**Kick-off: wooden pan-and-tilt antenna mount**

Model pilots who fly by video lose the picture when their ground antenna points the wrong way. They need a tripod mount that keeps the antenna on the aircraft. We expect to sell 400 kits a year.

**What it must do**
- Carry an antenna and receiver, 0.5 kg together. Antennas are up to 200 mm square.
- Turn through 360° and tilt from horizon to zenith, both at 120°/s.
- Let the user set the start heading by hand, without tools or power, to within 10°.
- Work on a tripod up to 5° off level.
- Stand a 10 N push or pull, fore and aft, on the antenna.

**What it must fit**
- Tripod screw: 1/4-20.
- Antennas: either one central 1/4 in screw, or one 1/4 in screw and two M4 screws. The M4 pair is 58 mm apart, on a line 57.25 mm from the large screw.
- Ground station: 80 × 50 × 20 mm, 50 g. It has two hobby-servo outputs with three-way 2.54 mm plugs, and gives 6 V and 3 A in all.
- Battery: 100 × 35 × 30 mm, 0.2 kg. Its holder comes off by hand for transport.
- No lead may wind up as the antenna turns.

**Limits**
- 350 g with motors, without antenna, receiver, station and battery.
- Without the antenna, it stays inside a 280 mm circle as it turns, and under 210 mm high.
- Dry weather, sessions of up to an hour.

**How we make and sell it**
We are a laser-cutting shop for wooden model kits, with a small lathe section. There is no money for moulds. Kits ship flat, and buyers add their own motors and assemble with glue and hand tools.

# The design

**What the loads come to**

The station drives hobby servos, so I use two of the common standard size (HS-485HB): 0.59 N m stalled, about 0.2 N m lasting, 180° of travel. Both stalled draw 2 × 1.2 = 2.4 A of the 3 A.

The hard points are 360° from a 180° servo, a heading reset by hand, and a 200 mm antenna that must clear the frame.

**Layout: a yoke on a fixed bolt**

A plywood block on the tripod holds an upright bolt. A yoke of two side plates and two decks turns round it. A box-shaped pod tilts between the yoke's arms and carries the antenna.

| Choice | Taken | Alternative | Why it loses |
|---|---|---|---|
| Pan drive | 48-tooth gear on the servo, walking round a fixed 24-tooth gear | Servo direct | 180° only |
| Pan servo | On the yoke, with station and battery | In the base | Its lead would cross the turning joint |
| Tilt axis | 44 mm ahead of the bolt | Above the bolt | The antenna's plane would be 15.5 mm ahead of the bolt, inside side plates that reach 44 mm |
| Pod support | Two arms | Servo side only | 10 N at 60 mm puts 0.6 N m of bending on the servo's shaft |
| Sheet | 3 mm | 4 mm | About 150 g of plywood grows by 50 g, to 370 g |

The antenna face is 15.5 mm from the tilt axis and the arm tips have a 13 mm radius, so a wide antenna passes them with 2.5 mm to spare at every elevation. The axis is 119 mm above the yoke's underside, itself 15.2 mm above the tripod. At the horizon a 200 mm antenna ends 34 mm above the tripod plate.

**Gears that part when the yoke is lifted**

The yoke has 6 mm of end float. The teeth overlap by 4.5 mm and part with 0.5 mm to spare at the top. The user lifts the yoke, turns it to the nearest tooth and lets it down. One fixed tooth is 360/24 = 15°, so the error is at most 7.5°.

At module 0.7 the centres are 25.2 mm apart. A stalled servo puts 0.59 / 0.0168 = 35 N on the teeth. Root stress is 35 / (4.5 × 0.7 × 0.337) = 33 MPa. Module 0.5 would give 49 N and 65 MPa, about the strength of acetal.

**Bearings that let the yoke fall back**

The antenna and pod weigh forward with 0.34 N m, the battery and carrier sideways with 0.2 N m: 0.4 N m together. Over bearings 23.5 mm apart that is 17 N on each. The yoke with pod, antenna and battery weighs (0.28 + 0.7) × 9.81 = 9.6 N, so it sticks if friction exceeds 9.6 / (2 × 17) = 0.28. Bare plywood is too close to that. Each deck gets a flanged acetal bush, running on an aluminium spacer. At a friction of 0.2 only 6.8 N resists the fall.

The bush seats are reamed to 7.9 mm for 8 mm bushes. Pressing closes the 6 mm bore by most of 0.1 mm, so the spacers are 5.8 mm.

**The clamped stack**

From the bottom: bolt head, washer, two block layers, washer, nut, thrust washer, spacer, fixed gear on its brass insert, spacer, washer, nut. The bolt is M4 × 50, class 8.8. Its head sits in a hexagonal pocket in the block's foot, bedded in epoxy, which takes the pan torque.

The top nut at 0.8 N m gives 0.8 / (0.2 × 0.004) = 1 kN. Two faces at 2.4 mm mean radius and 0.15 friction hold 0.7 N m against the gear's 0.3 N m. A set screw is the second lock.

A 10 N push 0.13 m above the lower nut, plus the weight, bends the bolt with about 1.65 N m. If the nuts were slack, the thread root would see 1650 / 3.04 = 540 MPa, against a yield of 640 MPa.

**Torque at each axis**

| Axis | Needed | Available |
|---|---|---|
| Pan, 5° off level | 0.03 friction + 0.4 × sin 5° = 0.065 N m | 0.2 × 0.95 / 2 = 0.095 lasting, 0.28 peak |
| Tilt, weight at the antenna face | 4.9 N × 15.5 mm = 0.076 N m | 0.2 lasting, 0.59 peak |
| Tilt, that weight and a 10 N push at the face's centre, worst at 64° | √(0.076² + 0.155²) = 0.17 N m | 0.2 lasting |

**Pod and idle pivot**

The tilt servo sits in one pod wall and drives directly; its horn is screwed to the arm. On the other side a shoulder screw, 6.25 mm, turns in a reamed 6.4 mm hole. It seats on a tee nut fixed in the wall and a doubler, so one key fits it. A 7 mm gap on that side lets the pod slide onto the servo's spline.

**Materials and processes at 400 a year**

| Pieces | Material | Process | What it asks of the shape |
|---|---|---|---|
| 23 plates of 18 shapes | Plywood, 3 mm | Laser; screw pilots drilled, bearing holes reamed | Flat profiles, tabs with 0.2 mm play |
| Block layer | Plywood | Laser, then a counterbore | One pocket, from one side |
| Journal spacers | Aluminium 6061-T6 | Turned | Plain sleeve |
| Gear insert | Brass C360 | Turned, cross-drilled | One hub, one spigot |
| Two gears | Acetal | Turned and hobbed | Open teeth, no mould |

Bushes, screws, washers, tee nuts, the battery's strap and servos are bought.

**Battery carrier and leads**

The carrier hangs on four hooks through slots 48 mm apart, lifts off by hand and fits either side plate. Its floor is 45 × 37 mm. A hook-and-loop strap, 20 × 250 mm, goes round battery and carrier plate. It is glued with epoxy to the plate's outer face, as it would tip off the webs' top edges when slack: it meets them about 20 mm in front of the plate, and its weight lies only 10 mm in front; the way round is about 195 mm, which leaves over 50 mm to overlap. The station is taped and strapped to the other side plate. The tilt lead leaves the pod's open lower end and loops to the upper deck; the pan lead drops to the same deck.

**Assembly and service**

1. Glue the block with one washer shut in, then fit tee nut, bolt, lower nut, thrust washer and first spacer.
2. Press in the bushes, glue the centre spacer into the lower deck, and fit servo and large gear to the upper deck.
3. Stack lower deck, fixed gear, spacer and upper deck on the bolt. Tighten the nut and set screw.
4. Glue on the side plates, with gussets, tilt horn and screw cover already fitted, while the bolt keeps the bushes in line.
5. Glue the pod, screw in the tilt servo, slide the pod onto the horn, fit the pivot screw and the horn's centre screw, hook on the carrier with its strap.

A 15 mm hole in the lower deck reaches the pan servo's centre screw later, with the mount off the tripod and the yoke turned 90° so that the block is out of the way.

**Check against the brief**

| Target | Verdict |
|---|---|
| 0.5 kg, 200 mm antenna | Met while the load's centre is within 25 mm of the pod's face (0.2 / 4.9 = 41 mm from the axis); 2.5 mm clear of the arms |
| 360° pan | Met if the servo gives its full 180° (× 2 = 360°); nothing to spare, so its travel on the station's pulses must be measured first, and a shortfall needs a gear ratio above 2 |
| 0 to 90° tilt | Met, with 90° of the servo's 180°; pulse limits end the travel, there are no hard stops. With wrong limits the servo can drive pod and antenna into the frame, so the kit's instructions must have them set before the antenna goes on |
| 120°/s | To be tested under load; unloaded 660 and 330°/s |
| Heading within 10° | Met, 7.5° |
| 5° off level | Met, 0.065 of 0.095 N m |
| 10 N fore and aft | Met for a short push at the antenna's middle, which is 6.5 mm to one side of the pan axis: turning the yoke then takes more than the lasting torque but less than the peak; missed at the edge of a 200 mm one, where 10 × 0.1 = 1 N m turns the servos. Question to the buyer, to be answered before release: is the push at the middle enough? At the edge the pan servo would have to hold 1 × 2 = 2 N m, over three times its stall torque |
| Tripod and antenna screws | Met: 1/4-20 tee nut; 6.4 mm holes for the large screws, and 4.8 mm holes for the M4 pair, 58 mm apart and 35 + 22.25 = 57.25 mm from the large one |
| Station supply and plugs | Met, 2.4 A |
| Battery, station, free leads | Met, but the battery only stands in its holder and the user must strap it, or it can fall from the tripod: the kit has a hook-and-loop strap for this, which goes round battery and carrier plate; the holder lifts off by hand |
| 350 g | Not shown yet: the estimate is 320 g, and 30 g to spare is too little to trust with plywood and glue that vary. A built kit is to be weighed before release; if it is over, the plates need larger windows |
| 280 mm circle, 210 mm high | Met: 254 mm, and 188 mm with the pod's corner at its highest |
| Dry weather, one-hour sessions | Wood is left bare and must stay dry; servo heating to be tested |
| No moulds, flat kit, hand tools | Met |

**What I accept**
- No catch holds the yoke down, so the mount must be carried by the tripod.
- A sideways push above 0.28 / 0.0595 = 4.7 N turns the yoke against the servo.
- Gear backlash lets the yoke swing about 1.4°.
- One small antenna hole lies over the tilt servo, with 2.6 mm behind it: a thin nut only.

**Four covered screw points**

The horn screws' tips stand 1 mm out of the arm, where a hand that lifts the yoke could catch on them. A 24 mm disc of the same plywood is glued over them and leaves the tips 2 mm below its face; its middle hole lets the horn's centre screw through. Screws of 4.5 mm would need no cover, but would have only 2 mm in the arm, most of it point.

design.py (build123d, millimetres) builds the pieces and their assembly, and ends with product, the parts list, where each made piece names the folder of its shop programs. Its other words: bodies: what moves as one, the first standing still; joins: how the copies of a body hold; joints: a tree, each at 0 in the pose drawn; holds_by: the pair that keeps a setting, or hand, or load; stops: copies that meet at the end of a range; couples: gears, screws, belts and cables; cables: drawn only; order: each copy with the way it comes from, and how far; show: about six seconds of the product at work; stands: false if it is held, hung or bolted down; mounted: what a wall, door or bench holds; carries: the load of its use; yearly: how many are made in a year; spec: the ratings, loads, sizes and flows of such a product; turn: leaves its place by turning; drives: what moves each axis; tools: tool points with their payload; tolerances: datums, sizes and fits that matter, by piece. Part 1 of 2:

FILE: design.py
"""Pan and tilt mount for an antenna tracker: laser-cut plywood, two hobby servos and a spur pair.

The yoke turns round a bolt that stands in the tripod block; the pod tilts between the yoke's arms.
In the yoke x runs forward from the pan axis, and heights count from its underside.
"""
from math import acos, atan2, cos, dist, pi, radians, sin, tan

from build123d import *


# Plywood and its joints
T = 3
PLAY = 0.2  # of a tab in its slot
SLOT = T + PLAY
TAB, SHORT_TAB = 12.7, 6.4
HOLE, BIG_HOLE, HOLE_PITCH = 6.4, 12.7, 25.4
PILOT = 1.5  # for screws of 2.2

# Yoke
SIDE_L, SIDE_H = 88, 97.5
ARM_GAP = 116
TILT_X, TILT_Z, TIP_R = 44, 119, 13
ARM_ROOT_X = 5.5  # where the arm's back edge leaves the top edge
ARM_HOLE_X, ARM_HOLE_Z = 32, 63.5
WINDOW_L, WINDOW_Z = 32, (6.4, 57)
MARK_ANGLE, MARK_L, MARK_W, MARK_DEPTH = 45, 8, 0.2, 0.3  # the pod's back face with the servo centred
DECK_GAP = 20.5
UPPER_Z = T + DECK_GAP
UPPER_TOP = UPPER_Z + T
UPPER_TABS = ((-26, TAB), (28, SHORT_TAB))  # x, length
LOWER_TABS = ((-26, TAB), (24.5, TAB))
BAY_W, BAY_R = 76, 3  # the decks' cut-out under the pod
UPPER_BAY_X, LOWER_BAY_X = 12.5, 18.5
# The ground station lies flat on the outside of the free side plate, on hook-and-loop tape, and its strap goes through
# the deck slots of that side. Station and strap are left off
STRAP_X, STRAP_Y = -12.7, 50
REAR_HOLE_X, REAR_HOLE_Y = -35, 32
ACCESS_D = 15  # lets a driver or socket through
SPACER_W, CENTRE_SPACER_X = 25.4, 14
GUSSET_H, GUSSET_TOP = 44, 5
GUSSET_W = (ARM_GAP - BAY_W) / 2
GUSSET_TABS = ((14.5, SHORT_TAB), (41.5, 5))  # height, length

# Carrier
CARRIER_X, CARRIER_L, CARRIER_H, CARRIER_GAP = 5.5, 76, 96.5, 53
CARRIER_WINDOW, CARRIER_WINDOW_Z = (51, 32), 68
CORNER_INSET = 3
WEB_PITCH, WEB_H = 48, 46
WEB_TABS = (9.5, 35.5)
HOOK_SLOTS = ((6, 14), (30.5, 15.5))  # sill, height
HOOK_D, HOOK_DROP = 12.7, 2.7
HOOK_GAP = T + 0.5  # the hooks' throats and their slots: the carrier comes off by hand
FLOOR_W = 37
BATTERY_FOOT = 35, 30  # the battery itself is left off
BATTERY_STRAP_W, BATTERY_STRAP_T = 20, 1.5

# Pod
POD_L, POD_W, POD_D = 102, 89, 31
ELEVATION = 36
FINGER_U = 32
POD_SPACER_U = 19
# A small patch takes the centre hole; a panel takes one large hole and the two small ones opposite, which is the lower pair.
# The small hole over the servo has 2.6 behind it: room for a thin nut, ISO 4035 M4, and a screw that ends flush in it.
ANTENNA_PITCH, ANTENNA_GRID, ANTENNA_HOLE = 35, (58, 44.5), 4.8
LEAD_SLOT, LEAD_SLOT_U = (38, 10), 43  # for the antenna lead

# Idle pivot: a shoulder screw 1/4 x 1/2 with a 10-24 thread, ASME B18.3, in a tee nut
PIVOT_HEAD_D, PIVOT_HEAD_H, PIVOT_SOCKET, PIVOT_KNURLS, PIVOT_KNURL_DEPTH = 9.5, 4.8, 3.2, 30, 0.2
SHOULDER_D, SHOULDER_L = 6.25, 12.7  # the spare length suits servos of other heights; the servo locates the pod along its axis
PIVOT_THREAD, PIVOT_PITCH, PIVOT_THREAD_L = 4.83, 1.06, 9.5
PIVOT_BARREL_D, PIVOT_BARREL_L = 6.3, 6.35
DOUBLER, DOUBLER_HOLE = POD_D - 2 * T - PLAY, PIVOT_BARREL_D - 0.1

# Standard-size servo (HS-485HB): x along the case from the shaft, z from its bottom
SERVO_L, SERVO_W, SERVO_H, SERVO_MID = 39.8, 19.8, 38, 10
SERVO_SHOULDER, SERVO_SEAMS, COVER_L = 35, (4, 23), 33
CASE_R, CASE_EDGE, SEAM_W, COVER_INSET = 1.5, 0.6, 0.3, 0.8
CASE_SCREW_D, CASE_SCREW_INSET = 3.6, 2.7
BOSS_D, BOSS_TOP, MOTOR_BOSS_D, MOTOR_BOSS_H = 13, 40, 10, 1.2
EAR_Z, EAR_T, EAR_SPAN, EAR_W = 26.5, 2.5, 53.6, 18.6
SERVO_SEAT, SERVO_HOLES = (40.5, 20.5), (48, 10)
SPLINE_D, SPLINE_ROOT, SPLINE_TEETH, SPLINE_TOP = 5.8, 5.3, 24, 43.5
OUTPUT_D, OUTPUT_Z, COLLAR_D, COLLAR_T, OUTPUT_PLAY = 6, 30, 11, 3, 0.06
CENTRE_SCREW_D, CENTRE_SCREW_L, CENTRE_THREAD = 2.5, 8, 8  # for the servo's own 2.6 self-tapping screw
HORN_D, HORN_T, HORN_FACE, HORN_HUB_D, HORN_HUB_Z = 24, 2.5, 45, 9, 40.4
HORN_HOLES = ((8.5, 0), (0, 7), (-8.5, 0), (0, -7))
SPARE_HOLES, SPARE_HOLE_R, SPARE_HOLE_D = 8, 10, 1.5
RIB_W, RIB_L, RIB_H = 1.2, 4.5, 1.2  # on each ear, between its screws
PAD_T, PAD_L, PAD_R, SLEEVE_D = 1.2, 7, 2.5, 4.4  # the grommet as its screws squeeze it, down to the eyelets
PAD_W, PAD_BRIDGE = EAR_W - SERVO_HOLES[1], 4
EYELET_D, EYELET_FLANGE_D, EYELET_FLANGE_T = 3.2, 5.5, 0.3
SCREW_D, HORN_SCREW_L, GEAR_SCREW_L, SERVO_SCREW_L = 2.2, 6.5, 9.5, 9.5
GROMMET_H = EAR_T + 2 * PAD_T
STAND_OFF = EYELET_FLANGE_T + PAD_T  # from the plywood to the servo's ear
LEAD_Z, CORE_D = 3, 1.3
PLUG, PLUG_PITCH = (8, 14, 2.6), 2.54

MODULE, PRESSURE_ANGLE, BACKLASH, GEAR_W = 0.7, 20, 0.1, 5
FIXED_TEETH, SERVO_TEETH = 24, 48
CENTRES = MODULE * (FIXED_TEETH + SERVO_TEETH) / 2
GEAR_BOSS_D, GEAR_BOSS_H, GEAR_BORE, GEAR_PILOT = 24, 4.5, 6, 1.7
GEAR_RECESS_D, GEAR_RECESS = HORN_D + 0.2, 2
GEAR_H = GEAR_BOSS_H + GEAR_W
GEAR_WEB = GEAR_H - GEAR_RECESS
HUB_D, HUB_L, RING_BORE = 14, 7.5, 10
INSERT_D, INSERT_L = RING_BORE + 0.08, HUB_L + GEAR_W
KNURL_L, KNURL_DEPTH = 3.5, 0.2  # on the insert, under the teeth
SET_SCREW_D, SET_SCREW_L, SET_SCREW_Z = 3, 5, HUB_L / 2
BOLT_D, BOLT_L, BOLT_FLATS, BOLT_HEAD_H = 4, 50, 7, 2.8
STACK_BORE = BOLT_D + 0.1  # spacers and insert slide on the bolt, so that the top nut clamps them
WASHER_BORE, WASHER_D, BLOCK_WASHER_D, WASHER_T, NUT_H = 4.3, 12, 16, 1, 3.2
BUSH_BORE, BUSH_D, BUSH_FLANGE_D, BUSH_FLANGE_T = 6, 8, 12, 1  # stock flanged plain bearing
BUSH_PRESS, JOURNAL_PLAY = 0.1, 0.1  # the bore closes by most of the interference, and the play is what is left after that
BUSH_SEAT = BUSH_D - BUSH_PRESS
JOURNAL_D, JOURNAL_L, JOURNAL_LEAD = BUSH_BORE - BUSH_PRESS - JOURNAL_PLAY, 10.5, (0.1, 0.5)  # lead-in: deep, long
EDGE, TOOTH_EDGE = 0.3, 0.5  # lead-in of turned pieces, and of the teeth as they drop into mesh

# Tripod block
BLOCK_L, BLOCK_W, BLOCK_R, BLOCK_NOSE = 52, 32, 6, 12
BLOCK_H = 3 * T
BOLT_HOLE, HEAD_POCKET, TEE_HOLE = 4.2, BOLT_FLATS + 0.1, 7.5
WASHER_SEAT_D, WASHER_SEAT = BLOCK_WASHER_D + 0.5, WASHER_T + 0.2
TEE_X, TEE_THREAD, TEE_PITCH = -25.4, 6.35, 1.27  # tripod screw 1/4-20 UNC, ISO 1222
TEE_BARREL_D, TEE_BARREL_L, TEE_FLANGE_D, TEE_FLANGE_T = 7.6, 8, 19, 1.2
PRONGS, PRONG_L, PRONG_W, PRONG_R = 4, 3, 3, 7.9

# Heights that follow from the stack
HEAD_Z = T + WASHER_SEAT - WASHER_T
THRUST_Z = BLOCK_H + WASHER_T + NUT_H
YOKE_Z = THRUST_Z + WASHER_T + BUSH_FLANGE_T
RING_Z = JOURNAL_L - BUSH_FLANGE_T
UPPER_JOURNAL_Z = RING_Z + INSERT_L
STACK_TOP = UPPER_JOURNAL_Z + JOURNAL_L
LIFT = STACK_TOP - UPPER_TOP  # end float: lifting the yoke parts the gears
PAN_SERVO_Z = UPPER_TOP + STAND_OFF + EAR_T + EAR_Z
TILT_SERVO_Y = POD_W / 2 + STAND_OFF - EAR_Z
POD_Y = ARM_GAP / 2 - HORN_FACE - TILT_SERVO_Y

BOTH = (-1, 1)
UP = (Align.CENTER, Align.CENTER, Align.MIN)
DOWN = (Align.CENTER, Align.CENTER, Align.MAX)
STANDING = (Align.CENTER, Align.MIN)
CORNER = (Align.MIN, Align.MIN)
PAN_SERVO_HOLES = [(-CENTRES + b * SERVO_HOLES[1] / 2, -SERVO_MID + a * SERVO_HOLES[0] / 2) for a in BOTH for b in BOTH]
SEAT_HOLES = [(SERVO_MID + a * SERVO_HOLES[0] / 2, b * SERVO_HOLES[1] / 2) for a in BOTH for b in BOTH]
CARRIER_PILOTS = [(s * (CARRIER_L / 2 - CORNER_INSET), z) for s in BOTH for z in (CORNER_INSET, CARRIER_H - CORNER_INSET)]


def polar(radius, angle):
    return radius * cos(angle), radius * sin(angle)


def on_tip(point, side):
    """Where a straight edge from the point runs into the arm's round tip."""
    angle = atan2(point[1] - TILT_Z, point[0] - TILT_X) + side * acos(TIP_R / dist(point, (TILT_X, TILT_Z)))
    return Vector(TILT_X, TILT_Z) + Vector(*polar(TIP_R, angle))


def mark_ends():
    """The zero mark runs in from the arm's back edge, along the pod's back face."""
    normal = Vector(*polar(1, radians(MARK_ANGLE)))
    root = Vector(ARM_ROOT_X, SIDE_H)
    edge = on_tip((ARM_ROOT_X, SIDE_H), -1) - root
    start = root + edge * ((-POD_D / 2 - (root - Vector(TILT_X, TILT_Z)).dot(normal)) / edge.dot(normal))
    return start, start + Vector(normal.Y, -normal.X) * MARK_L


# ---------------------------------------------------------------- yoke
def side_profile():
    half = SIDE_L / 2
    knee, root = (half, GUSSET_H + PLAY / 2), (ARM_ROOT_X, SIDE_H)
    with BuildSketch() as profile:
        with BuildLine():
            Polyline(on_tip(root, -1), root, (-half, SIDE_H), (-half, 0), (half, 0), knee, on_tip(knee, 1))
            ThreePointArc(on_tip(knee, 1), (TILT_X, TILT_Z + TIP_R), on_tip(root, -1))
        make_face()
        with Locations((CARRIER_X, WINDOW_Z[0])):
            Rectangle(WINDOW_L, WINDOW_Z[1] - WINDOW_Z[0], align=STANDING, mode=Mode.SUBTRACT)
        for sill, height in HOOK_SLOTS:
            with Locations((CARRIER_X, sill)), GridLocations(WEB_PITCH, 0, 2, 1):
                Rectangle(HOOK_GAP, height, align=STANDING, mode=Mode.SUBTRACT)
        for x, length in UPPER_TABS:
            with Locations((x, UPPER_Z + T / 2)):
                Rectangle(length + PLAY, SLOT, mode=Mode.SUBTRACT)
        for x, length in LOWER_TABS:
            with Locations((x, 0)):
                Rectangle(length + PLAY, 2 * T, mode=Mode.SUBTRACT)
        for z, length in GUSSET_TABS:
            with Locations((-half, z), (half, z)):
                Rectangle(2 * T, length + PLAY, mode=Mode.SUBTRACT)
        with Locations((HOLE - half, SIDE_H - HOLE)), Locations((0, 0), (HOLE_PITCH, 0), (0, -HOLE_PITCH)):
            Circle(HOLE / 2, mode=Mode.SUBTRACT)
        with Locations((ARM_HOLE_X, ARM_HOLE_Z), (ARM_HOLE_X, ARM_HOLE_Z + HOLE_PITCH)):
            Circle(BIG_HOLE / 2, mode=Mode.SUBTRACT)
        with Locations((TILT_X, TILT_Z)):
            Circle(HOLE / 2, mode=Mode.SUBTRACT)
            with Locations(*HORN_HOLES):
                Circle(PILOT / 2, mode=Mode.SUBTRACT)
    return profile.sketch


def make_idle_side_plate():
    with BuildPart() as plate:
        extrude(side_profile(), amount=T)
        with BuildSketch(Plane.XY.offset(T)):
            start, end = mark_ends()
            SlotCenterPoint((start + end) / 2, end, MARK_W)
        extrude(amount=-MARK_DEPTH, mode=Mode.SUBTRACT)
    return plate.part


def make_driven_side_plate():
    with BuildPart() as plate:
        mirror(make_idle_side_plate(), about=Plane.YZ)
    return plate.part


def make_gusset():
    step = GUSSET_W - SHORT_TAB
    with BuildPart() as gusset:
        with BuildSketch():
            Polygon((0, 0), (step, 0), (step, T), (GUSSET_W, T), (GUSSET_W, UPPER_Z), (step, UPPER_Z),
                    (GUSSET_TOP, GUSSET_H), (0, GUSSET_H), align=None)
            for z, length in GUSSET_TABS:
                with Locations((-T / 2, z)):
                    Rectangle(T, length)
        extrude(amount=T)
    return gusset.part


def make_screw_cover():
    """On the driven arm's outside: the tips of the horn's screws end inside it."""
    with BuildPart() as cover:
        Cylinder(HORN_D / 2, T, align=UP)
        Hole(HOLE / 2)
        with Locations(*HORN_HOLES):
            Hole((SCREW_D + 0.3) / 2)
    return cover.part


def deck_profile(tabs, bay_x):
    """What both decks share: tabs for side plates and gussets, the bay, the bush's seat and the strap slots."""
    with BuildSketch() as profile:
        Rectangle(SIDE_L - 2 * T, ARM_GAP)
        with GridLocations(0, BAY_W + SHORT_TAB - PLAY, 1, 2):
            Rectangle(SIDE_L, SHORT_TAB - PLAY)
        for x, length in tabs:
            with Locations((x, 0)):
                Rectangle(length, ARM_GAP + 2 * T)
        with Locations((bay_x + SIDE_L / 2, 0)):
            RectangleRounded(SIDE_L, BAY_W, BAY_R, mode=Mode.SUBTRACT)
        with Locations((CENTRE_SPACER_X, 0)):
            Rectangle(2 * (LOWER_BAY_X - CENTRE_SPACER_X), SPACER_W)
            Rectangle(SLOT, TAB + PLAY, mode=Mode.SUBTRACT)
        with Locations((STRAP_X, -STRAP_Y), (STRAP_X, STRAP_Y)):
            Rectangle(TAB, SLOT, mode=Mode.SUBTRACT)
        Circle(BUSH_SEAT / 2, mode=Mode.SUBTRACT)
    return profile.sketch


def make_upper_deck():
    with BuildPart() as deck:
        extrude(deck_profile(UPPER_TABS, UPPER_BAY_X), amount=T)
        with BuildSketch():  # seat of a standard-size servo
            with Locations((-CENTRES, -SERVO_MID)):
                Rectangle(*SERVO_SEAT, rotation=90)
            with Locations(*PAN_SERVO_HOLES):
                Circle(PILOT / 2)
        extrude(amount=T, mode=Mode.SUBTRACT)
    return deck.part


def make_lower_deck():
    with BuildPart() as deck:
        extrude(deck_profile(LOWER_TABS, LOWER_BAY_X), amount=T)
        with BuildSketch():
            with Locations((-CENTRES, 0)):  # under the pan servo's centre screw
                Circle(ACCESS_D / 2)
            with Locations((REAR_HOLE_X, -REAR_HOLE_Y), (REAR_HOLE_X, REAR_HOLE_Y)):
                Circle(HOLE / 2)
        extrude(amount=T, mode=Mode.SUBTRACT)
    return deck.part


def make_centre_spacer():
    with BuildPart() as spacer:
        with BuildSketch():
            Rectangle(SPACER_W, DECK_GAP)
            Rectangle(TAB, DECK_GAP + 2 * T)
        extrude(amount=T)
    return spacer.part


# ---------------------------------------------------------------- carrier
def make_carrier_plate():
    with BuildPart() as plate:
        with BuildSketch():
            Rectangle(CARRIER_L, CARRIER_H, align=STANDING)
            with Locations((0, CARRIER_WINDOW_Z)):
                Rectangle(*CARRIER_WINDOW, mode=Mode.SUBTRACT)
            with Locations(*[(s * WEB_PITCH / 2, z) for s in BOTH for z in WEB_TABS]):
                Rectangle(SLOT, SHORT_TAB + PLAY, mode=Mode.SUBTRACT)
            with Locations((0, UPPER_Z + T / 2)):
                Rectangle(TAB + PLAY, SLOT, mode=Mode.SUBTRACT)
            with Locations(*CARRIER_PILOTS):
                Circle(PILOT / 2, mode=Mode.SUBTRACT)
        extrude(amount=T)
    return plate.part


def make_carrier_web():
    """x = 0 lies on the side plate; the two hooks pass through it and drop behind their sills."""
    with BuildPart() as web:
        with BuildSketch():
            with Locations((-CARRIER_GAP, 0)):
                Rectangle(CARRIER_GAP, WEB_H, align=CORNER)
            with Locations(*[(-CARRIER_GAP - T / 2, z) for z in WEB_TABS]):
                Rectangle(T, SHORT_TAB)
            for sill, _ in HOOK_SLOTS:
                with Locations((HOOK_GAP, sill - HOOK_DROP)):
                    Circle(HOOK_D / 2, align=STANDING)
                    Rectangle(HOOK_GAP, HOOK_D, align=(Align.MAX, Align.MIN), mode=Mode.SUBTRACT)
                with Locations((0, sill)):
                    Rectangle(HOOK_GAP, HOOK_D - HOOK_DROP, align=CORNER)
            with Locations((FLOOR_W / 2 - CARRIER_GAP, UPPER_Z + T / 2)):
                Rectangle(SHORT_TAB + PLAY, SLOT, mode=Mode.SUBTRACT)
        extrude(amount=T)
    return web.part


def make_carrier_floor():
    with BuildPart() as floor:
        with BuildSketch():
            Rectangle(WEB_PITCH - T, FLOOR_W)
            Rectangle(WEB_PITCH + T, SHORT_TAB)
            with Locations((0, -(FLOOR_W + T) / 2)):
                Rectangle(TAB, T)
        extrude(amount=T)
    return floor.part


# ---------------------------------------------------------------- pod
def pod_plate_profile():
    with BuildSketch() as profile:
        Rectangle(POD_W - 2 * T, POD_L)
        with GridLocations(0, 2 * FINGER_U, 1, 2):
            Rectangle(POD_W, TAB)
        with GridLocations(0, 2 * POD_SPACER_U, 1, 2):
            Rectangle(SHORT_TAB + PLAY, SLOT, mode=Mode.SUBTRACT)
    return profile.sketch


def make_pod_front():
    with BuildPart() as front:
        extrude(pod_plate_profile(), amount=T)
        with BuildSketch():  # the antenna's screws
            with GridLocations(0, ANTENNA_PITCH, 1, 3):
                Circle(HOLE / 2)
            with GridLocations(*ANTENNA_GRID, 2, 2):
                Circle(ANTENNA_HOLE / 2)
        extrude(amount=T, mode=Mode.SUBTRACT)
    return front.part


def make_pod_back():
    with BuildPart() as back:
        extrude(pod_plate_profile(), amount=T)
        with BuildSketch():
            with GridLocations(0, 2 * LEAD_SLOT_U, 1, 2):
                Rectangle(*LEAD_SLOT)
            # A straight way for a driver or socket to each of the antenna's screws
            with GridLocations(0, ANTENNA_PITCH, 1, 3):
                Circle(ACCESS_D / 2)
            with GridLocations(*ANTENNA_GRID, 2, 2):
                Circle(BIG_HOLE / 2)
        extrude(amount=T, mode=Mode.SUBTRACT)
    return back.part


def pod_wall_profile():
    with BuildSketch() as profile:
        Rectangle(POD_L, POD_D)
        with GridLocations(2 * FINGER_U, POD_D, 2, 2):
            Rectangle(TAB + PLAY, 2 * T, mode=Mode.SUBTRACT)
    return profile.sketch


def make_servo_wall():
    with BuildPart() as wall:
        extrude(pod_wall_profile(), amount=T)
        with BuildSketch():  # seat of a standard-size servo, its shaft at the wall's middle
            with Locations((SERVO_MID, 0)):
                Rectangle(*SERVO_SEAT)
            with Locations(*SEAT_HOLES):
                Circle(PILOT / 2)
        extrude(amount=T, mode=Mode.SUBTRACT)
    return wall.part


def make_pivot_wall():
    with BuildPart() as wall:
        extrude(pod_wall_profile(), amount=T)
        Hole(HOLE / 2)
    return wall.part


def prong_holes(x=0):
    with BuildSketch() as holes:
        with Locations((x, 0)), PolarLocations(PRONG_R, PRONGS, 45):
            Circle(PRONG_W / 2)
    return holes.sketch


def make_pivot_doubler():
    """Inside the pivot wall: takes the tee nut's prongs and half of its barrel"""
    with BuildPart() as doubler:
        Box(DOUBLER, DOUBLER, T, align=UP)
        Hole(DOUBLER_HOLE / 2)
        extrude(prong_holes(), amount=T, mode=Mode.SUBTRACT)
    return doubler.part


def make_pod_spacer():
    with BuildPart() as spacer:
        with BuildSketch():
            Rectangle(SPACER_W, POD_D - 2 * T)
            Rectangle(SHORT_TAB, POD_D)
        extrude(amount=T)
    return spacer.part


# ---------------------------------------------------------------- tripod block and pan drive
def block_profile():
    with BuildSketch() as profile:
        with Locations((BLOCK_NOSE - BLOCK_L / 2, 0)):
            RectangleRounded(BLOCK_L, BLOCK_W, BLOCK_R)
        Circle(BOLT_HOLE / 2, mode=Mode.SUBTRACT)
        with Locations((TEE_X, 0)):
            Circle(TEE_HOLE / 2, mode=Mode.SUBTRACT)
    return profile.sketch


def make_block_foot():
    """The bolt's head is keyed in the hexagon, which takes the pan drive's torque."""
    with BuildPart() as foot:
        extrude(block_profile(), amount=T)
        with BuildSketch():
            RegularPolygon(HEAD_POCKET / 2, 6, major_radius=False)
        extrude(amount=T, mode=Mode.SUBTRACT)
    return foot.part


def make_block_layer():
    """The lower washer is shut in between this layer's counterbore and the foot, so that the whole block bears on it."""
    with BuildPart() as layer:
        extrude(block_profile(), amount=T)
        with Locations((0, 0, T)):
            CounterBoreHole(BOLT_HOLE / 2, WASHER_SEAT_D / 2, WASHER_SEAT)
    return layer.part


def make_block_top():
    with BuildPart() as top:
        extrude(block_profile(), amount=T)
        extrude(prong_holes(TEE_X), amount=T, mode=Mode.SUBTRACT)
    return top.part


def make_journal_spacer():
    radius, (deep, long) = JOURNAL_D / 2, JOURNAL_LEAD
    with BuildPart() as spacer:
        with BuildSketch(Plane.XZ):
            Polygon((0, 0), (radius - deep, 0), (radius, long), (radius, JOURNAL_L - long), (radius - deep, JOURNAL_L), (0, JOURNAL_L), align=None)
        revolve(axis=Axis.Z)
        Hole(STACK_BORE / 2)
    return spacer.part


def tip_diameter(teeth):
    return MODULE * (teeth + 2)


def gear_profile(teeth):
    """Involute spur teeth, the first on +x."""
    alpha = radians(PRESSURE_ANGLE)
    pitch = MODULE * teeth / 2
    base, root, tip = pitch * cos(alpha), pitch - 1.25 * MODULE, tip_diameter(teeth) / 2
    foot = max(base, root)

    def flank(radius, side):
        roll = acos(base / radius)
        half = (pi * MODULE / 2 - BACKLASH) / (2 * pitch) + tan(alpha) - alpha - tan(roll) + roll
        return polar(radius, side * half)

    with BuildSketch() as tooth:
        with BuildLine():
            for side in BOTH:
                ThreePointArc(*(flank(r, side) for r in (foot, pitch, tip)))
                Line(flank(foot, side), (root - MODULE, flank(foot, side)[1]))
            ThreePointArc(flank(tip, -1), (tip, 0), flank(tip, 1))
            Line(*((root - MODULE, flank(foot, side)[1]) for side in BOTH))
        make_face()
    with BuildSketch() as profile:
        Circle(root)
        with PolarLocations(0, teeth):
            add(tooth.sketch)
    return profile.sketch


def toothed_disc(teeth):
    tip = tip_diameter(teeth) / 2
    with BuildPart() as disc:
        extrude(gear_profile(teeth), amount=GEAR_W)
        with BuildSketch(Plane.XZ), Locations((tip, 0), (tip, GEAR_W)):
            RegularPolygon(TOOTH_EDGE, 4)
        revolve(axis=Axis.Z, mode=Mode.SUBTRACT)
    return disc.part


def make_fixed_gear():
    """A plain toothed ring: it goes on its insert either way up and at any angle."""
    with BuildPart() as gear:
        add(toothed_disc(FIXED_TEETH))
        Hole(RING_BORE / 2)
        chamfer(gear.edges().filter_by(GeomType.CIRCLE).filter_by(lambda edge: abs(edge.radius - RING_BORE / 2) < 0.01), TOOTH_EDGE)
    return gear.part


def make_gear_insert():
    """Carries the stack's clamping force. Its hub takes the set screw, and stops the gear as that is pressed on."""
    with BuildPart() as insert:
        Cylinder(HUB_D / 2, HUB_L, align=UP)
        Cylinder(INSERT_D / 2, INSERT_L, align=UP)  # the knurl that bites into the gear is drawn plain
        ends = insert.edges().filter_by(GeomType.CIRCLE).group_by(Axis.Z)
        chamfer(ends[0] + ends[-1], EDGE)
        Hole(STACK_BORE / 2)
        with Locations(Location((0, 0, SET_SCREW_Z), (-90, 0, 0))):
            Cylinder(SET_SCREW_D / 2, HUB_D, align=UP, mode=Mode.SUBTRACT)
    return insert.part


def make_servo_gear():
    with BuildPart() as gear:
        Cylinder(GEAR_BOSS_D / 2, GEAR_BOSS_H, align=UP)  # gives the four screws their length of thread
        with Locations((0, 0, GEAR_BOSS_H)):
            add(toothed_disc(SERVO_TEETH))
        with Locations((0, 0, GEAR_H)):  # the recess centres the servo's round horn
            CounterBoreHole(GEAR_BORE / 2, GEAR_RECESS_D / 2, GEAR_RECESS)
        chamfer(gear.faces().sort_by(Axis.Z)[-1].inner_wires()[0].edges(), EDGE)
        with Locations(*HORN_HOLES):
            Hole(GEAR_PILOT / 2)
    return gear.part


# ---------------------------------------------------------------- bought pieces
def make_servo_case():
    with BuildPart() as case:
        with BuildSketch(), Locations((SERVO_MID, 0)):
            RectangleRounded(SERVO_L, SERVO_W, CASE_R)
        extrude(amount=SERVO_SHOULDER)
        chamfer(case.edges().group_by(Axis.Z)[0] + case.edges().group_by(Axis.Z)[-1], CASE_EDGE)
        for z in SERVO_SEAMS:  # between bottom lid, middle case and gear cover
            with BuildSketch(Plane.XY.offset(z)), Locations((SERVO_MID, 0)):
                Rectangle(SERVO_L + 1, SERVO_W + 1)
                RectangleRounded(SERVO_L - 2 * SEAM_W, SERVO_W - 2 * SEAM_W, CASE_R - SEAM_W, mode=Mode.SUBTRACT)
            extrude(amount=SEAM_W, mode=Mode.SUBTRACT)
        cover_r = SERVO_W / 2 - COVER_INSET
        with BuildSketch(Plane.XY.offset(SERVO_SHOULDER)):  # gear cover, and the motor's boss beside it
            Circle(cover_r)
            Rectangle(COVER_L - SERVO_MID, 2 * cover_r, align=(Align.MIN, Align.CENTER))
        extrude(amount=SERVO_H - SERVO_SHOULDER)
        fillet(case.edges().group_by(Axis.Z)[-1], COVER_INSET)
        with Locations((COVER_L - SERVO_MID, 0, SERVO_SHOULDER)):
            Cylinder(MOTOR_BOSS_D / 2, MOTOR_BOSS_H, align=UP)
        with Locations((0, 0, SERVO_H)):
            Cone(BOSS_D / 2, BOSS_D / 2 - 0.5, BOSS_TOP - SERVO_H, align=UP)
        with BuildSketch(Plane.XY.offset(EAR_Z)):  # ears, with open slots for the grommets
            with Locations((SERVO_MID, 0)):
                RectangleRounded(EAR_SPAN, EAR_W, CASE_R)
                with GridLocations(SERVO_HOLES[0] + SLEEVE_D, SERVO_HOLES[1], 2, 2):
                    SlotCenterToCenter(SLEEVE_D, SLEEVE_D, mode=Mode.SUBTRACT)
        extrude(amount=EAR_T)
        with BuildSketch(Plane.XZ):  # a rib on each ear
            for s in BOTH:
                root, top = SERVO_MID + s * SERVO_L / 2, EAR_Z + EAR_T
                with Locations((root, top)):
                    Polygon(*[(0, 0), (s * RIB_L, 0), (s * RIB_L / 2, RIB_H), (0, RIB_H)][::s], align=None)
        extrude(amount=RIB_W / 2, both=True)
        with Locations((SERVO_MID, 0, 0)), GridLocations(SERVO_L - 2 * CASE_SCREW_INSET, SERVO_W - 2 * CASE_SCREW_INSET, 2, 2):
            Cylinder(CASE_SCREW_D / 2, CASE_EDGE, align=UP, mode=Mode.SUBTRACT)
        with Locations((0, 0, OUTPUT_Z - OUTPUT_PLAY)):  # the output's bearing
            Cylinder((OUTPUT_D + OUTPUT_PLAY) / 2, SPLINE_TOP, align=UP, mode=Mode.SUBTRACT)
            Cylinder((COLLAR_D + OUTPUT_PLAY) / 2, COLLAR_T + 2 * OUTPUT_PLAY, align=UP, mode=Mode.SUBTRACT)
    return case.part


def spline_profile():
    """Servo spline, 5.8 mm with 24 teeth."""
    with BuildSketch() as profile:
        Polygon(*[polar((SPLINE_ROOT if k % 2 else SPLINE_D) / 2, k * pi / SPLINE_TEETH) for k in range(2 * SPLINE_TEETH)], align=None)
    return profile.sketch


def make_servo_output():
    with BuildPart() as output:
        with Locations((0, 0, OUTPUT_Z)):
            Cylinder(COLLAR_D / 2, COLLAR_T, align=UP)
            Cylinder(OUTPUT_D / 2, BOSS_TOP - OUTPUT_Z, align=UP)
        with BuildSketch(Plane.XY.offset(BOSS_TOP)):
            add(spline_profile())
        extrude(amount=SPLINE_TOP - BOSS_TOP)
        with Locations((0, 0, SPLINE_TOP)):
            Hole(CENTRE_SCREW_D / 2, CENTRE_THREAD)
    return output.part


def make_servo_horn():
    with BuildPart() as horn:
        with Locations((0, 0, HORN_FACE)):
            Cylinder(HORN_D / 2, HORN_T, align=DOWN)
            Cylinder(HORN_HUB_D / 2, HORN_FACE - HORN_HUB_Z, align=DOWN)
        with BuildSketch(Plane.XY.offset(HORN_HUB_Z)):
            add(spline_profile())
        extrude(amount=SPLINE_TOP - HORN_HUB_Z, mode=Mode.SUBTRACT)
        with Locations((0, 0, HORN_FACE)):
            Hole((CENTRE_SCREW_D + 0.3) / 2)
            with Locations(*HORN_HOLES):
                Hole((SCREW_D + 0.3) / 2)
            with PolarLocations(SPARE_HOLE_R, SPARE_HOLES, 180 / SPARE_HOLES):
                Hole(SPARE_HOLE_D / 2)
    return horn.part


def make_servo_grommet():
    """A lobe at each screw; a bridge joins them under the ear, and the ear's rib parts them above it."""
    with BuildPart() as grommet:
        with BuildSketch(Plane.XY, Plane.XY.offset(PAD_T + EAR_T)), GridLocations(0, SERVO_HOLES[1], 1, 2):
            RectangleRounded(PAD_L, PAD_W, PAD_R)
        extrude(amount=PAD_T)
        Box(PAD_BRIDGE, SERVO_HOLES[1], PAD_T, align=UP)
        with GridLocations(0, SERVO_HOLES[1], 1, 2):
            Cylinder(SLEEVE_D / 2, GROMMET_H, align=UP)
            Hole(EYELET_D / 2)
    return grommet.part


def make_servo_eyelet():
    with BuildPart() as eyelet:
        Cylinder(EYELET_FLANGE_D / 2, EYELET_FLANGE_T, align=UP)
        Cylinder(EYELET_D / 2, EYELET_FLANGE_T + GROMMET_H, align=UP)
        Hole((SCREW_D + 0.3) / 2)
    return eyelet.part


def screw(d, length, head_d, head_h, crown, point=None, flange_d=None):
    """Cross-recessed; bears on z = 0, shank down. crown: the radius of the head's rim."""
    with BuildPart() as part:
        Cylinder(head_d / 2, head_h, align=UP)
        fillet(part.edges().group_by(Axis.Z)[-1], crown)
        if flange_d:
            Cylinder(flange_d / 2, 0.5, align=UP)
        add(shank(d, length, point))
        with BuildSketch(Plane.XY.offset(head_h)):
            Rectangle(head_d / 2, head_d / 8)
            Rectangle(head_d / 8, head_d / 2)
        extrude(amount=-0.55 * head_h, mode=Mode.SUBTRACT)
    return part.part


def shank(d, length, point=None):
    lead, tip_r = (point, 0.2) if point else (0.1 * d, 0.4 * d)
    with BuildPart() as part:
        Cylinder(d / 2, length - lead, align=DOWN)
        with Locations((0, 0, -length)):
            Cone(tip_r, d / 2, lead, align=UP)
    return part.part


def hexagon(flats, height):
    """A bolt's head or a nut's blank, its corners turned off."""
    with BuildPart() as part:
        with BuildSketch():
            RegularPolygon(flats / 2, 6, major_radius=False)
        extrude(amount=height)
        with BuildSketch(Plane.XZ):
            Polygon((0, 0), (flats / 2, 0), (0.6 * flats, 0.07 * flats), (0.6 * flats, height - 0.07 * flats),
                    (flats / 2, height), (0, height), align=None)
        revolve(axis=Axis.Z, mode=Mode.INTERSECT)
    return part.part


def make_pan_bolt():
    with BuildPart() as bolt:
        add(hexagon(BOLT_FLATS, BOLT_HEAD_H))
        add(shank(BOLT_D, BOLT_L))
    return bolt.part


def make_pan_nut():
    with BuildPart() as nut:
        add(hexagon(BOLT_FLATS, NUT_H))
        Hole(BOLT_D / 2)
    return nut.part


def make_pivot_screw():
    """The shoulder bears on z = 0, thread down; the head is knurled."""
    with BuildPart() as part:
        with BuildSketch(Plane.XY.offset(SHOULDER_L)):
            Circle(PIVOT_HEAD_D / 2)
        extrude(amount=PIVOT_HEAD_H)
        chamfer(part.edges().group_by(Axis.Z)[-1], EDGE)
        with BuildSketch(Plane.XY.offset(SHOULDER_L)), PolarLocations(PIVOT_HEAD_D / 2, PIVOT_KNURLS):
            RegularPolygon(PIVOT_KNURL_DEPTH, 4)
        extrude(amount=PIVOT_HEAD_H, mode=Mode.SUBTRACT)
        with BuildSketch(Plane.XY.offset(SHOULDER_L + PIVOT_HEAD_H)):
            RegularPolygon(PIVOT_SOCKET / 2, 6, major_radius=False)
        extrude(amount=-PIVOT_HEAD_H / 2, mode=Mode.SUBTRACT)
        Cylinder(SHOULDER_D / 2, SHOULDER_L, align=UP)
        add(shank(PIVOT_THREAD, PIVOT_THREAD_L))
    return part.part


def washer(d):
    with BuildPart() as part:
        Cylinder(d / 2, WASHER_T, align=UP)
        Hole(WASHER_BORE / 2)
    return part.part


def make_pan_bush():
    """The flange lies under its deck, at z = 0."""
    with BuildPart() as bush:
        Cylinder(BUSH_FLANGE_D / 2, BUSH_FLANGE_T, align=DOWN)
        Cylinder(BUSH_D / 2, T, align=UP)
        chamfer(bush.edges().group_by(Axis.Z)[-1], EDGE)
        Hole(BUSH_BORE / 2)
    return bush.part


def make_set_screw():
    with BuildPart() as part:
        Cylinder(SET_SCREW_D / 2, SET_SCREW_L, align=DOWN)
        chamfer(part.edges().group_by(Axis.Z)[0], 0.36)
        with BuildSketch():
            RegularPolygon(1.5 / 2, 6, major_radius=False)
        extrude(amount=-1.5, mode=Mode.SUBTRACT)
    return part.part


def tee_nut(thread, barrel_d, barrel_l):
    with BuildPart() as tee:
        Cylinder(TEE_FLANGE_D / 2, TEE_FLANGE_T, align=UP)
        Cylinder(barrel_d / 2, barrel_l, align=DOWN)
        Hole(thread / 2)
        rim = PRONG_R + PRONG_W / 2
        with BuildSketch(*[Plane.XZ.rotated((0, 0, 45 + 360 / PRONGS * k)) for k in range(PRONGS)]):
            Polygon((rim - PRONG_W, 0), (rim, -PRONG_L), (rim, 0), align=None)
        extrude(amount=TEE_FLANGE_T / 2, both=True)
    return tee.part


def make_servo_plug():
    """Three-way servo plug, 2.54 pitch; two bevelled edges key it."""
    with BuildPart() as plug:
        Box(*PLUG, align=UP)
        chamfer(plug.edges().filter_by(Axis.Y).group_by(Axis.Z)[-1], 0.7)
        with Locations((0, -PLUG[1] / 2, PLUG[2] / 2)), GridLocations(PLUG_PITCH, 0, 3, 1):
            Box(1, 10, 1, mode=Mode.SUBTRACT)
    return plug.part


def make_battery_strap():
    """Closed round carrier plate and battery; y = 0 is the plate's inner face."""
    edge, wide, deep, t = CARRIER_L / 2, BATTERY_FOOT[0] / 2, BATTERY_FOOT[1], BATTERY_STRAP_T
    lean = atan2(edge - wide, deep)
    inner = [(edge, -T), (edge, 0), (wide, deep)]
    outer = [(edge + t, -T - t), (edge + t, t * tan(lean / 2)), (wide + t * tan(pi / 4 - lean / 2), deep + t)]
    with BuildPart() as strap:
        with BuildSketch():
            for half, mode in ((outer, Mode.ADD), (inner, Mode.SUBTRACT)):
                Polygon(*half, *[(-x, y) for x, y in half[::-1]], align=None, mode=mode)
        extrude(amount=BATTERY_STRAP_W)
    return strap.part


# ---------------------------------------------------------------- places
def place(origin, x_dir, z_dir):
    return Plane(origin, x_dir, z_dir).location


def point(frame, *xyz):
    return [round(v, 3) for v in (frame * Pos(*xyz)).position]


def way(frame, *xyz):
    return [round(v, 4) for v in ((frame * Pos(*xyz)).position - frame.position).normalized()]

X, Y, Z = Vector(1, 0, 0), Vector(0, 1, 0), Vector(0, 0, 1)
FLIP = Rot(180, 0, 0)
YOKE = Pos(0, 0, YOKE_Z)
POD = YOKE * Pos(TILT_X, POD_Y, TILT_Z) * Rot(0, -ELEVATION, 0)  # x: the antenna's aim, z: along the pod
CARRIER = YOKE * Pos(CARRIER_X, -ARM_GAP / 2 - T, 0)
PAN_SERVO = YOKE * place((-CENTRES, 0, PAN_SERVO_Z), -Y, -Z)
PAN_HORN = YOKE * place((-CENTRES, 0, PAN_SERVO_Z), X, -Z)
TILT_SERVO = POD * place((0, TILT_SERVO_Y, 0), Z, Y)
TILT_HORN = YOKE * place((TILT_X, POD_Y + TILT_SERVO_Y, TILT_Z), X, Y)
FIXED_GEAR = YOKE * Pos(0, 0, RING_Z) * Rot(0, 0, 180 / FIXED_TEETH)
INSERT = FIXED_GEAR * place((0, 0, INSERT_L), -X, -Z)  # hub uppermost
PIVOT_WALL = POD * place((0, -POD_W / 2, 0), Z, Y)
PIVOT_NUT = PIVOT_WALL * Pos(0, 0, 2 * T)  # its barrel ends just outside the wall, and the screw's shoulder seats on it
# The plywood under each servo's screws, z out of the wood: the pan servo hangs head down
PAN_SEATS = [PAN_SERVO * Pos(x, y, EAR_Z + EAR_T + STAND_OFF) * FLIP for x, y in SEAT_HOLES]
TILT_SEATS = [TILT_SERVO * Pos(x, y, EAR_Z - STAND_OFF) for x, y in SEAT_HOLES]
PAN_PLUG, TILT_PLUG = YOKE * Pos(-10.5, -13, UPPER_TOP), YOKE * Pos(8, 25, UPPER_TOP)

if __name__ == "__main__":
    gusset, web, pod_spacer = make_gusset(), make_carrier_web(), make_pod_spacer()
    journal, bush, pan_nut = make_journal_spacer(), make_pan_bush(), make_pan_nut()
    block_washer, pan_washer = washer(BLOCK_WASHER_D), washer(WASHER_D)
    case, output, horn, plug = make_servo_case(), make_servo_output(), make_servo_horn(), make_servo_plug()
    grommet, eyelet = make_servo_grommet(), make_servo_eyelet()
    centre_screw = screw(CENTRE_SCREW_D, CENTRE_SCREW_L, 5, 2.1, 1.1)
    horn_screw, gear_screw = (screw(SCREW_D, length, 4.2, 1.8, 0.8, point=1.8) for length in (HORN_SCREW_L, GEAR_SCREW_L))
    servo_screw = screw(SCREW_D, SERVO_SCREW_L, 4.4, 2.2, 1.1, point=1.2, flange_d=6)
    assembly = Compound(children=[
        make_block_foot(),  # Block foot-1
        Pos(0, 0, 2 * T) * FLIP * make_block_layer(),  # Block layer-1
        Pos(0, 0, 2 * T) * make_block_top(),  # Block top-1
        Pos(TEE_X, 0, BLOCK_H) * tee_nut(TEE_THREAD, TEE_BARREL_D, TEE_BARREL_L),  # Tee nut-1
        Pos(0, 0, HEAD_Z) * FLIP * make_pan_bolt(),  # Pan bolt-1
        *[Pos(0, 0, z) * block_washer for z in (HEAD_Z, BLOCK_H)],  # Block washer
        *[Pos(0, 0, z) * pan_washer for z in (THRUST_Z, YOKE_Z + STACK_TOP)],  # Pan washer
        *[Pos(0, 0, z + WASHER_T) * pan_nut for z in (BLOCK_H, YOKE_Z + STACK_TOP)],  # Pan nut
        *[YOKE * Pos(0, 0, z) * journal for z in (-BUSH_FLANGE_T, UPPER_JOURNAL_Z)],  # Journal spacer
        *[YOKE * Pos(0, 0, z) * bush for z in (0, UPPER_Z)],  # Pan bush
        FIXED_GEAR * make_fixed_gear(),  # Fixed gear-1
        INSERT * make_gear_insert(),  # Gear insert-1
        INSERT * place((0, BOLT_D / 2 + SET_SCREW_L, SET_SCREW_Z), X, Y) * make_set_screw(),  # Set screw-1
        YOKE * place((0, -ARM_GAP / 2, 0), X, -Y) * make_idle_side_plate(),  # Idle side plate-1
        YOKE * place((0, ARM_GAP / 2, 0), -X, Y) * make_driven_side_plate(),  # Driven side plate-1
        TILT_HORN * Pos(0, 0, HORN_FACE + T) * make_screw_cover(),  # Screw cover-1
        *[YOKE * place((e * (SIDE_L - T) / 2 + s * T / 2, s * ARM_GAP / 2, 0), Y * -s, X * -s) * gusset for s in BOTH for e in BOTH],  # Gusset
        YOKE * make_lower_deck(),  # Lower deck-1
        YOKE * Pos(0, 0, UPPER_Z) * make_upper_deck(),  # Upper deck-1
        YOKE * place((CENTRE_SPACER_X - T / 2, 0, T + DECK_GAP / 2), Y, X) * make_centre_spacer(),  # Centre spacer-1
        CARRIER * place((0, -CARRIER_GAP, 0), X, -Y) * make_carrier_plate(),  # Carrier plate-1
        *[CARRIER * place(((s * WEB_PITCH - T) / 2, 0, 0), Y, X) * web for s in BOTH],  # Carrier web
        CARRIER * Pos(0, FLOOR_W / 2 - CARRIER_GAP, UPPER_Z) * make_carrier_floor(),  # Carrier floor-1
        CARRIER * Pos(0, -CARRIER_GAP, WEB_H) * make_battery_strap(),  # Battery strap-1
        POD * place((POD_D / 2 - T, 0, 0), Y, X) * make_pod_front(),  # Pod front-1
        POD * place((-POD_D / 2, 0, 0), Y, X) * make_pod_back(),  # Pod back-1
        *[POD * place((0, 0, s * POD_SPACER_U + T / 2), Y, -Z) * pod_spacer for s in BOTH],  # Pod spacer
        POD * place((0, POD_W / 2 - T, 0), Z, Y) * make_servo_wall(),  # Servo wall-1
        PIVOT_WALL * make_pivot_wall(),  # Pivot wall-1
        PIVOT_WALL * Pos(0, 0, T) * make_pivot_doubler(),  # Pivot doubler-1
        PIVOT_NUT * tee_nut(PIVOT_THREAD, PIVOT_BARREL_D, PIVOT_BARREL_L),  # Pivot nut-1
        PIVOT_NUT * Pos(0, 0, -PIVOT_BARREL_L) * FLIP * make_pivot_screw(),  # Pivot screw, thread lock-1
        *[at * case for at in (PAN_SERVO, TILT_SERVO)],  # Servo case
        *[at * output for at in (PAN_HORN, TILT_HORN)],  # Servo output
        *[at * horn for at in (PAN_HORN, TILT_HORN)],  # Servo horn
        *[at * Pos(0, 0, HORN_FACE) * centre_screw for at in (PAN_HORN, TILT_HORN)],  # Centre screw
        *[TILT_HORN * Pos(x, y, HORN_FACE - HORN_T) * FLIP * horn_screw for x, y in HORN_HOLES],  # Horn screw
        *[PAN_HORN * Pos(x, y, HORN_FACE - HORN_T) * FLIP * gear_screw for x, y in HORN_HOLES],  # Gear screw
        PAN_HORN * Pos(0, 0, HORN_FACE + GEAR_WEB) * FLIP * make_servo_gear(),  # Servo gear-1
        *[at * Pos(SERVO_MID + s * SERVO_HOLES[0] / 2, 0, EAR_Z - PAD_T) * grommet for at in (PAN_SERVO, TILT_SERVO) for s in BOTH],  # Servo grommet
        *[at * eyelet for at in PAN_SEATS + TILT_SEATS],  # Servo eyelet
        *[at * Pos(0, 0, EYELET_FLANGE_T + GROMMET_H) * servo_screw for at in PAN_SEATS + TILT_SEATS],  # Servo screw
        *[at * plug for at in (PAN_PLUG, TILT_PLUG)],  # Servo plug
    ])


# ---------------------------------------------------------------- the product
def copies(name, first, last):
    return [f"{name}-{k}" for k in range(first, last + 1)]


def made(name, material="plywood", finish="plywood"):
    return {name: {"folder": name.lower().replace(" ", "_"), "material": material, "finish": finish}}


def put(names, direction, travel):
    return {"put": [names] if isinstance(names, str) else names, "from": list(direction), "travel": travel}


def servo_steps(k, frame, seats):
    """A servo with its grommets and eyelets."""
    return [{"put": [f"Servo case-{k}", f"Servo output-{k}"]},
            put(f"Servo grommet-{2 * k - 1}", way(frame, -1, 0, 0), 10), put(f"Servo grommet-{2 * k}", way(frame, 1, 0, 0), 10),
            put(copies("Servo eyelet", 4 * k - 3, 4 * k), way(seats[0], 0, 0, -1), 8)]


def lead(stations):
    """A flat lead of three cores. Each station: body, frame, point, direction, and the way across the lead."""
    return [{"d": CORE_D, "finish": f"{colour} plastic",
             "through": [[body, point(frame, *(Vector(at) + Vector(across).normalized() * (k * CORE_D))), way(frame, *heading)]
                         for body, frame, at, heading, across in stations]}
            for k, colour in ((-1, "black"), (0, "red"), (1, "yellow"))]


SERVO = "hobby servo HS-485HB, 4.8 to 6 V, 0.59 N m, 180 degrees, with gears, potentiometer and control board"
SERVO_STALL, SERVO_RATED, SERVO_SPEED, MESH_EFFICIENCY = 0.59, 0.2, 330, 0.95
STEP_UP = SERVO_TEETH / FIXED_TEETH
BEHIND = way(POD, -1, 0, 0)
LEAD_EXIT = (SERVO_MID - SERVO_L / 2, 0, LEAD_Z)
PLUG_ENTRY = (0, PLUG[1] / 2, PLUG[2] / 2)

product = {
    "name": "Wooden pan and tilt antenna tracker mount",
    "yearly": 400,  # kits, sold flat and without the servos
    "pieces": {
        **made("Block foot"), **made("Block layer"), **made("Block top"),
        **made("Idle side plate"), **made("Driven side plate"), **made("Gusset"), **made("Screw cover"),
        **made("Lower deck"), **made("Upper deck"), **made("Centre spacer"),
        **made("Carrier plate"), **made("Carrier web"), **made("Carrier floor"),
        **made("Pod front"), **made("Pod back"), **made("Pod spacer"), **made("Servo wall"),
        **made("Pivot wall"), **made("Pivot doubler"),
        **made("Journal spacer", "aluminium 6061-T6", "aluminium"),
        **made("Gear insert", "brass C360", "brass"),
        **made("Fixed gear", "acetal (POM)", "white plastic"),
        **made("Servo gear", "acetal (POM)", "white plastic"),
        "Servo case": {"bought": SERVO, "finish": "#1b1b24 plastic", "material": "PA6-GF30", "grams": 43},
        "Servo output": {"bought": SERVO, "finish": "black plastic", "material": "PA6-GF30", "grams": 2,
                         "threads": [{"male": False, "d": CENTRE_SCREW_D, "pitch": 0.45, "from": [0, 0, SPLINE_TOP], "to": [0, 0, SPLINE_TOP - CENTRE_THREAD]}]},
        "Servo horn": {"bought": "round servo horn 24 mm, 24-tooth spline", "finish": "white plastic", "material": "PA6", "grams": 1.3},
        "Servo grommet": {"bought": "two-hole rubber servo grommet", "finish": "black rubber", "material": "rubber EPDM", "grams": 0.4},
        "Servo eyelet": {"bought": "brass servo eyelet 3.2 x 5.2", "finish": "brass", "material": "brass C260", "grams": 0.2},
        "Servo screw": {"bought": "flanged pan head self-tapping servo screw 2.2 x 9.5", "finish": "nickel steel", "material": "steel", "grams": 0.5,
                        "threads": [{"male": True, "d": SCREW_D, "pitch": -0.8, "from": [0, 0, 0], "to": [0, 0, -SERVO_SCREW_L]}]},
        # Horn, centre screw, grommets, eyelets and their screws come with the servo, and the plug crimped on its lead; listed apart
        "Servo plug": {"bought": "keyed 3-way servo plug, 2.54 pitch, 3 A", "finish": "black plastic", "material": "PA6", "grams": 0.6},
        "Horn screw": {"bought": "TAPPING 2.2x6.5"},
        "Gear screw": {"bought": "TAPPING 2.2x9.5"},
        "Centre screw": {"bought": "ISO7045 M2.5x8", "finish": "blackened steel"},
        "Pivot screw, thread lock": {"bought": "socket shoulder screw 1/4 x 1/2, thread 10-24, ASME B18.3", "finish": "blackened steel", "material": "steel", "grams": 6.5,
                                     "threads": [{"male": True, "d": PIVOT_THREAD, "pitch": PIVOT_PITCH, "from": [0, 0, 0], "to": [0, 0, -PIVOT_THREAD_L]}]},
        "Pivot nut": {"bought": "four-prong tee nut 10-24 x 1/4", "finish": "zinc steel", "material": "steel", "grams": 3,
                      "threads": [{"male": False, "d": PIVOT_THREAD, "pitch": PIVOT_PITCH, "from": [0, 0, -PIVOT_BARREL_L], "to": [0, 0, TEE_FLANGE_T]}]},
        "Pan bolt": {"bought": "ISO4017 M4x50 8.8"},
        "Pan nut": {"bought": "ISO4032 M4"},
        "Pan washer": {"bought": "large plain washer M4, ISO 7093, 4.3 x 12 x 1", "finish": "zinc steel", "material": "steel", "grams": 0.8},
        "Block washer": {"bought": "fender washer M4, 4.3 x 16 x 1", "finish": "zinc steel", "material": "steel", "grams": 1.5},
        "Pan bush": {"bought": "flanged plain bearing 6 x 8 x 4, flange 12 x 1, self-lubricating acetal", "finish": "cream plastic", "material": "acetal (POM)", "grams": 0.2},
        "Set screw": {"bought": "ISO4026 M3x5", "finish": "blackened steel"},
        "Battery strap": {"bought": "hook-and-loop strap 20 x 250", "finish": "black plastic", "material": "PA6", "grams": 4},
        "Tee nut": {"bought": "four-prong tee nut 1/4-20 x 8", "finish": "zinc steel", "material": "steel", "grams": 3.5,
                    "threads": [{"male": False, "d": TEE_THREAD, "pitch": TEE_PITCH, "from": [0, 0, -TEE_BARREL_L], "to": [0, 0, TEE_FLANGE_T]}]},
    },
    "bodies": {
        "base": ["Block foot-1", "Block layer-1", "Block top-1", "Tee nut-1", "Pan bolt-1", *copies("Block washer", 1, 2), *copies("Pan washer", 1, 2),
                 *copies("Pan nut", 1, 2), *copies("Journal spacer", 1, 2), "Fixed gear-1", "Gear insert-1", "Set screw-1"],
        "yoke": ["Lower deck-1", "Upper deck-1", "Centre spacer-1", "Idle side plate-1", "Driven side plate-1", *copies("Gusset", 1, 4),
                 *copies("Pan bush", 1, 2), "Carrier plate-1", *copies("Carrier web", 1, 2), "Carrier floor-1",
                 "Battery strap-1", "Screw cover-1",
                 "Servo case-1", *copies("Servo grommet", 1, 2), *copies("Servo eyelet", 1, 4), *copies("Servo screw", 1, 4),
                 "Servo output-2", "Servo horn-2", "Centre screw-2", *copies("Horn screw", 1, 4), *copies("Servo plug", 1, 2)],
        "pan gear": ["Servo gear-1", "Servo output-1", "Servo horn-1", "Centre screw-1", *copies("Gear screw", 1, 4)],
        "pod": ["Pod front-1", "Pod back-1", *copies("Pod spacer", 1, 2), "Servo wall-1", "Pivot wall-1",
                "Pivot doubler-1", "Pivot nut-1", "Pivot screw, thread lock-1",
                "Servo case-2", *copies("Servo grommet", 3, 4), *copies("Servo eyelet", 5, 8), *copies("Servo screw", 5, 8)],
    },
    "joins": [
        ["Block foot-1", "Block layer-1", "glue"], ["Block layer-1", "Block top-1", "glue"],
        ["Pan bolt-1", "Block foot-1", "glue"],  # the block's epoxy fills the play round the head
        ["Tee nut-1", "Block top-1", "press"],  # hammered in; the prongs take the torque and the tripod screw draws the flange down
        ["Gear insert-1", "Fixed gear-1", "press"],
        ["Pan bush-1", "Lower deck-1", "press"], ["Pan bush-2", "Upper deck-1", "press"],
        ["Pivot doubler-1", "Pivot wall-1", "glue"],
        ["Pivot nut-1", "Pivot doubler-1", "press"], ["Pivot nut-1", "Pivot wall-1", "glue"],  # hammered in, with epoxy on its barrel
        *[[g, "Idle side plate-1", "glue"] for g in copies("Gusset", 1, 2)],
        *[[g, "Driven side plate-1", "glue"] for g in copies("Gusset", 3, 4)],
        ["Screw cover-1", "Driven side plate-1", "glue"],
        *[[deck, other, "glue"] for deck in ("Lower deck-1", "Upper deck-1")
          for other in ("Idle side plate-1", "Driven side plate-1", "Centre spacer-1", *copies("Gusset", 1, 4))],
        *[[plate, other, "glue"] for plate in ("Pod front-1", "Pod back-1") for other in ("Servo wall-1", "Pivot wall-1", *copies("Pod spacer", 1, 2))],
        *[[w, other, "glue"] for w in copies("Carrier web", 1, 2) for other in ("Carrier plate-1", "Carrier floor-1")],
        ["Carrier floor-1", "Carrier plate-1", "glue"],
        # The carrier hangs on its four hooks, lifts off by hand and fits either side plate
        *[[w, "Idle side plate-1", "rests"] for w in copies("Carrier web", 1, 2)],
        ["Battery strap-1", "Carrier plate-1", "glue"],  # epoxy on the plate's outer face keeps the strap in place when it is open
    ],
    "joints": [
        # The slide is the hand's: the yoke is lifted out of mesh, turned to the tooth nearest the heading, and falls back on its bushes.
        {"name": "pan", "type": "turn-slide", "on": "base", "moves": "yoke", "at": [0, 0, YOKE_Z], "axis": [0, 0, 1],
         "range": {"turn": [-180, 180], "slide": [0, LIFT]}, "holds_by": "hand"},
        {"name": "pan servo", "type": "hinge", "on": "yoke", "moves": "pan gear", "at": point(PAN_HORN, 0, 0, BOSS_TOP), "axis": [0, 0, 1], "range": [-90, 90]},
        # Horizon to zenith. The pulse limits end the travel; the servo could drive pod and antenna on into the frame
        {"name": "tilt", "type": "hinge", "on": "yoke", "moves": "pod", "at": point(POD, 0, 0, 0), "axis": [0, -1, 0], "range": [-ELEVATION, 90 - ELEVATION]},
    ],
    "stops": [{"joint": "pan.slide", "at": 0, "between": ["Pan bush-1", "Pan washer-1"]},
              {"joint": "pan.slide", "at": LIFT, "between": ["Upper deck-1", "Pan washer-2"]}],
    "couples": [{"follows": "pan servo", "drive": "pan.turn", "ratio": 1 / STEP_UP, "between": ["Servo gear-1", "Fixed gear-1"]}],
    "drives": [  # at 6 V; the lasting torque is a third of the stall torque, and the speed is without load
        {"joint": "pan.turn", "by": ["Servo case-1", "Servo output-1"], "rated": round(SERVO_RATED * MESH_EFFICIENCY / STEP_UP, 3),
         "peak": round(SERVO_STALL * MESH_EFFICIENCY / STEP_UP, 3), "speed": SERVO_SPEED * STEP_UP},
        {"joint": "tilt", "by": ["Servo case-2", "Servo output-2"], "rated": SERVO_RATED, "peak": SERVO_STALL, "speed": SERVO_SPEED},
    ],
    "tools": [{"on": "Pod front-1", "at": point(POD, POD_D / 2, 0, 0), "payload_kg": 0.5}],
    # Supply: one rail, 6 V at 3 A, from the ground station, which is a unit of its own and rides on the yoke.
    # Pan servo: motor and potentiometer work on its own control board; black 0 V, red 6 V, yellow pulse; to Servo plug-1.
    # Tilt servo: the same, down the pod's hollow and in a slack loop to Servo plug-2.
    # Each lead is 22 AWG for a stall current of 1.2 A. No servo lead crosses the pan joint; there is no brake and no stop button.
    "cables": [
        *lead([("yoke", PAN_SERVO, LEAD_EXIT, (-1, 0, 0), (0, -1, 0)),
               ("yoke", YOKE, (-25, 18, 60), (0, 0, 1), (1, 0, 0)),
               ("yoke", YOKE, (-20, 11, 66), (1, -1, 0), (1, 1, 0)),
               ("yoke", YOKE, (-11, 6, 56), (0, 0, -1), (1, 0.3, 0)),
               ("yoke", YOKE, (-10.5, 4, 38), (0, -0.1, -1), (1, 0, 0)),
               ("yoke", PAN_PLUG, PLUG_ENTRY, (0, -1, 0), (1, 0, 0))]),
        *lead([("pod", TILT_SERVO, LEAD_EXIT, (-1, 0, 0), (0, 1, 0)),
               ("pod", POD, (-3, 25, -POD_L / 2 + 6), (-0.2, 0, -1), (1, 0, 0)),
               ("pod", POD, (-POD_D / 2 - 2, 26, -POD_L / 2 - 5), (-1, 0, 0.2), (-0.2, 0, -1)),
               ("yoke", YOKE, (13, 17, 57), (-1, -0.1, -0.6), (0.6, 0, -1)),
               ("yoke", YOKE, (7, 16, 43), (0.1, 0.1, -1), (1, 0, 0)),
               ("yoke", YOKE, (9, 23, 34), (0.3, 1, 0.1), (1, 0, 0)),
               ("yoke", YOKE, (13, 36, 42), (0.1, 1, 0.1), (1, 0, 0)),
               ("yoke", YOKE, (13, 44, 34), (-0.2, 0, -1), (1, 0, 0)),
               ("yoke", TILT_PLUG, PLUG_ENTRY, (0, -1, 0), (1, 0, 0))]),
    ],
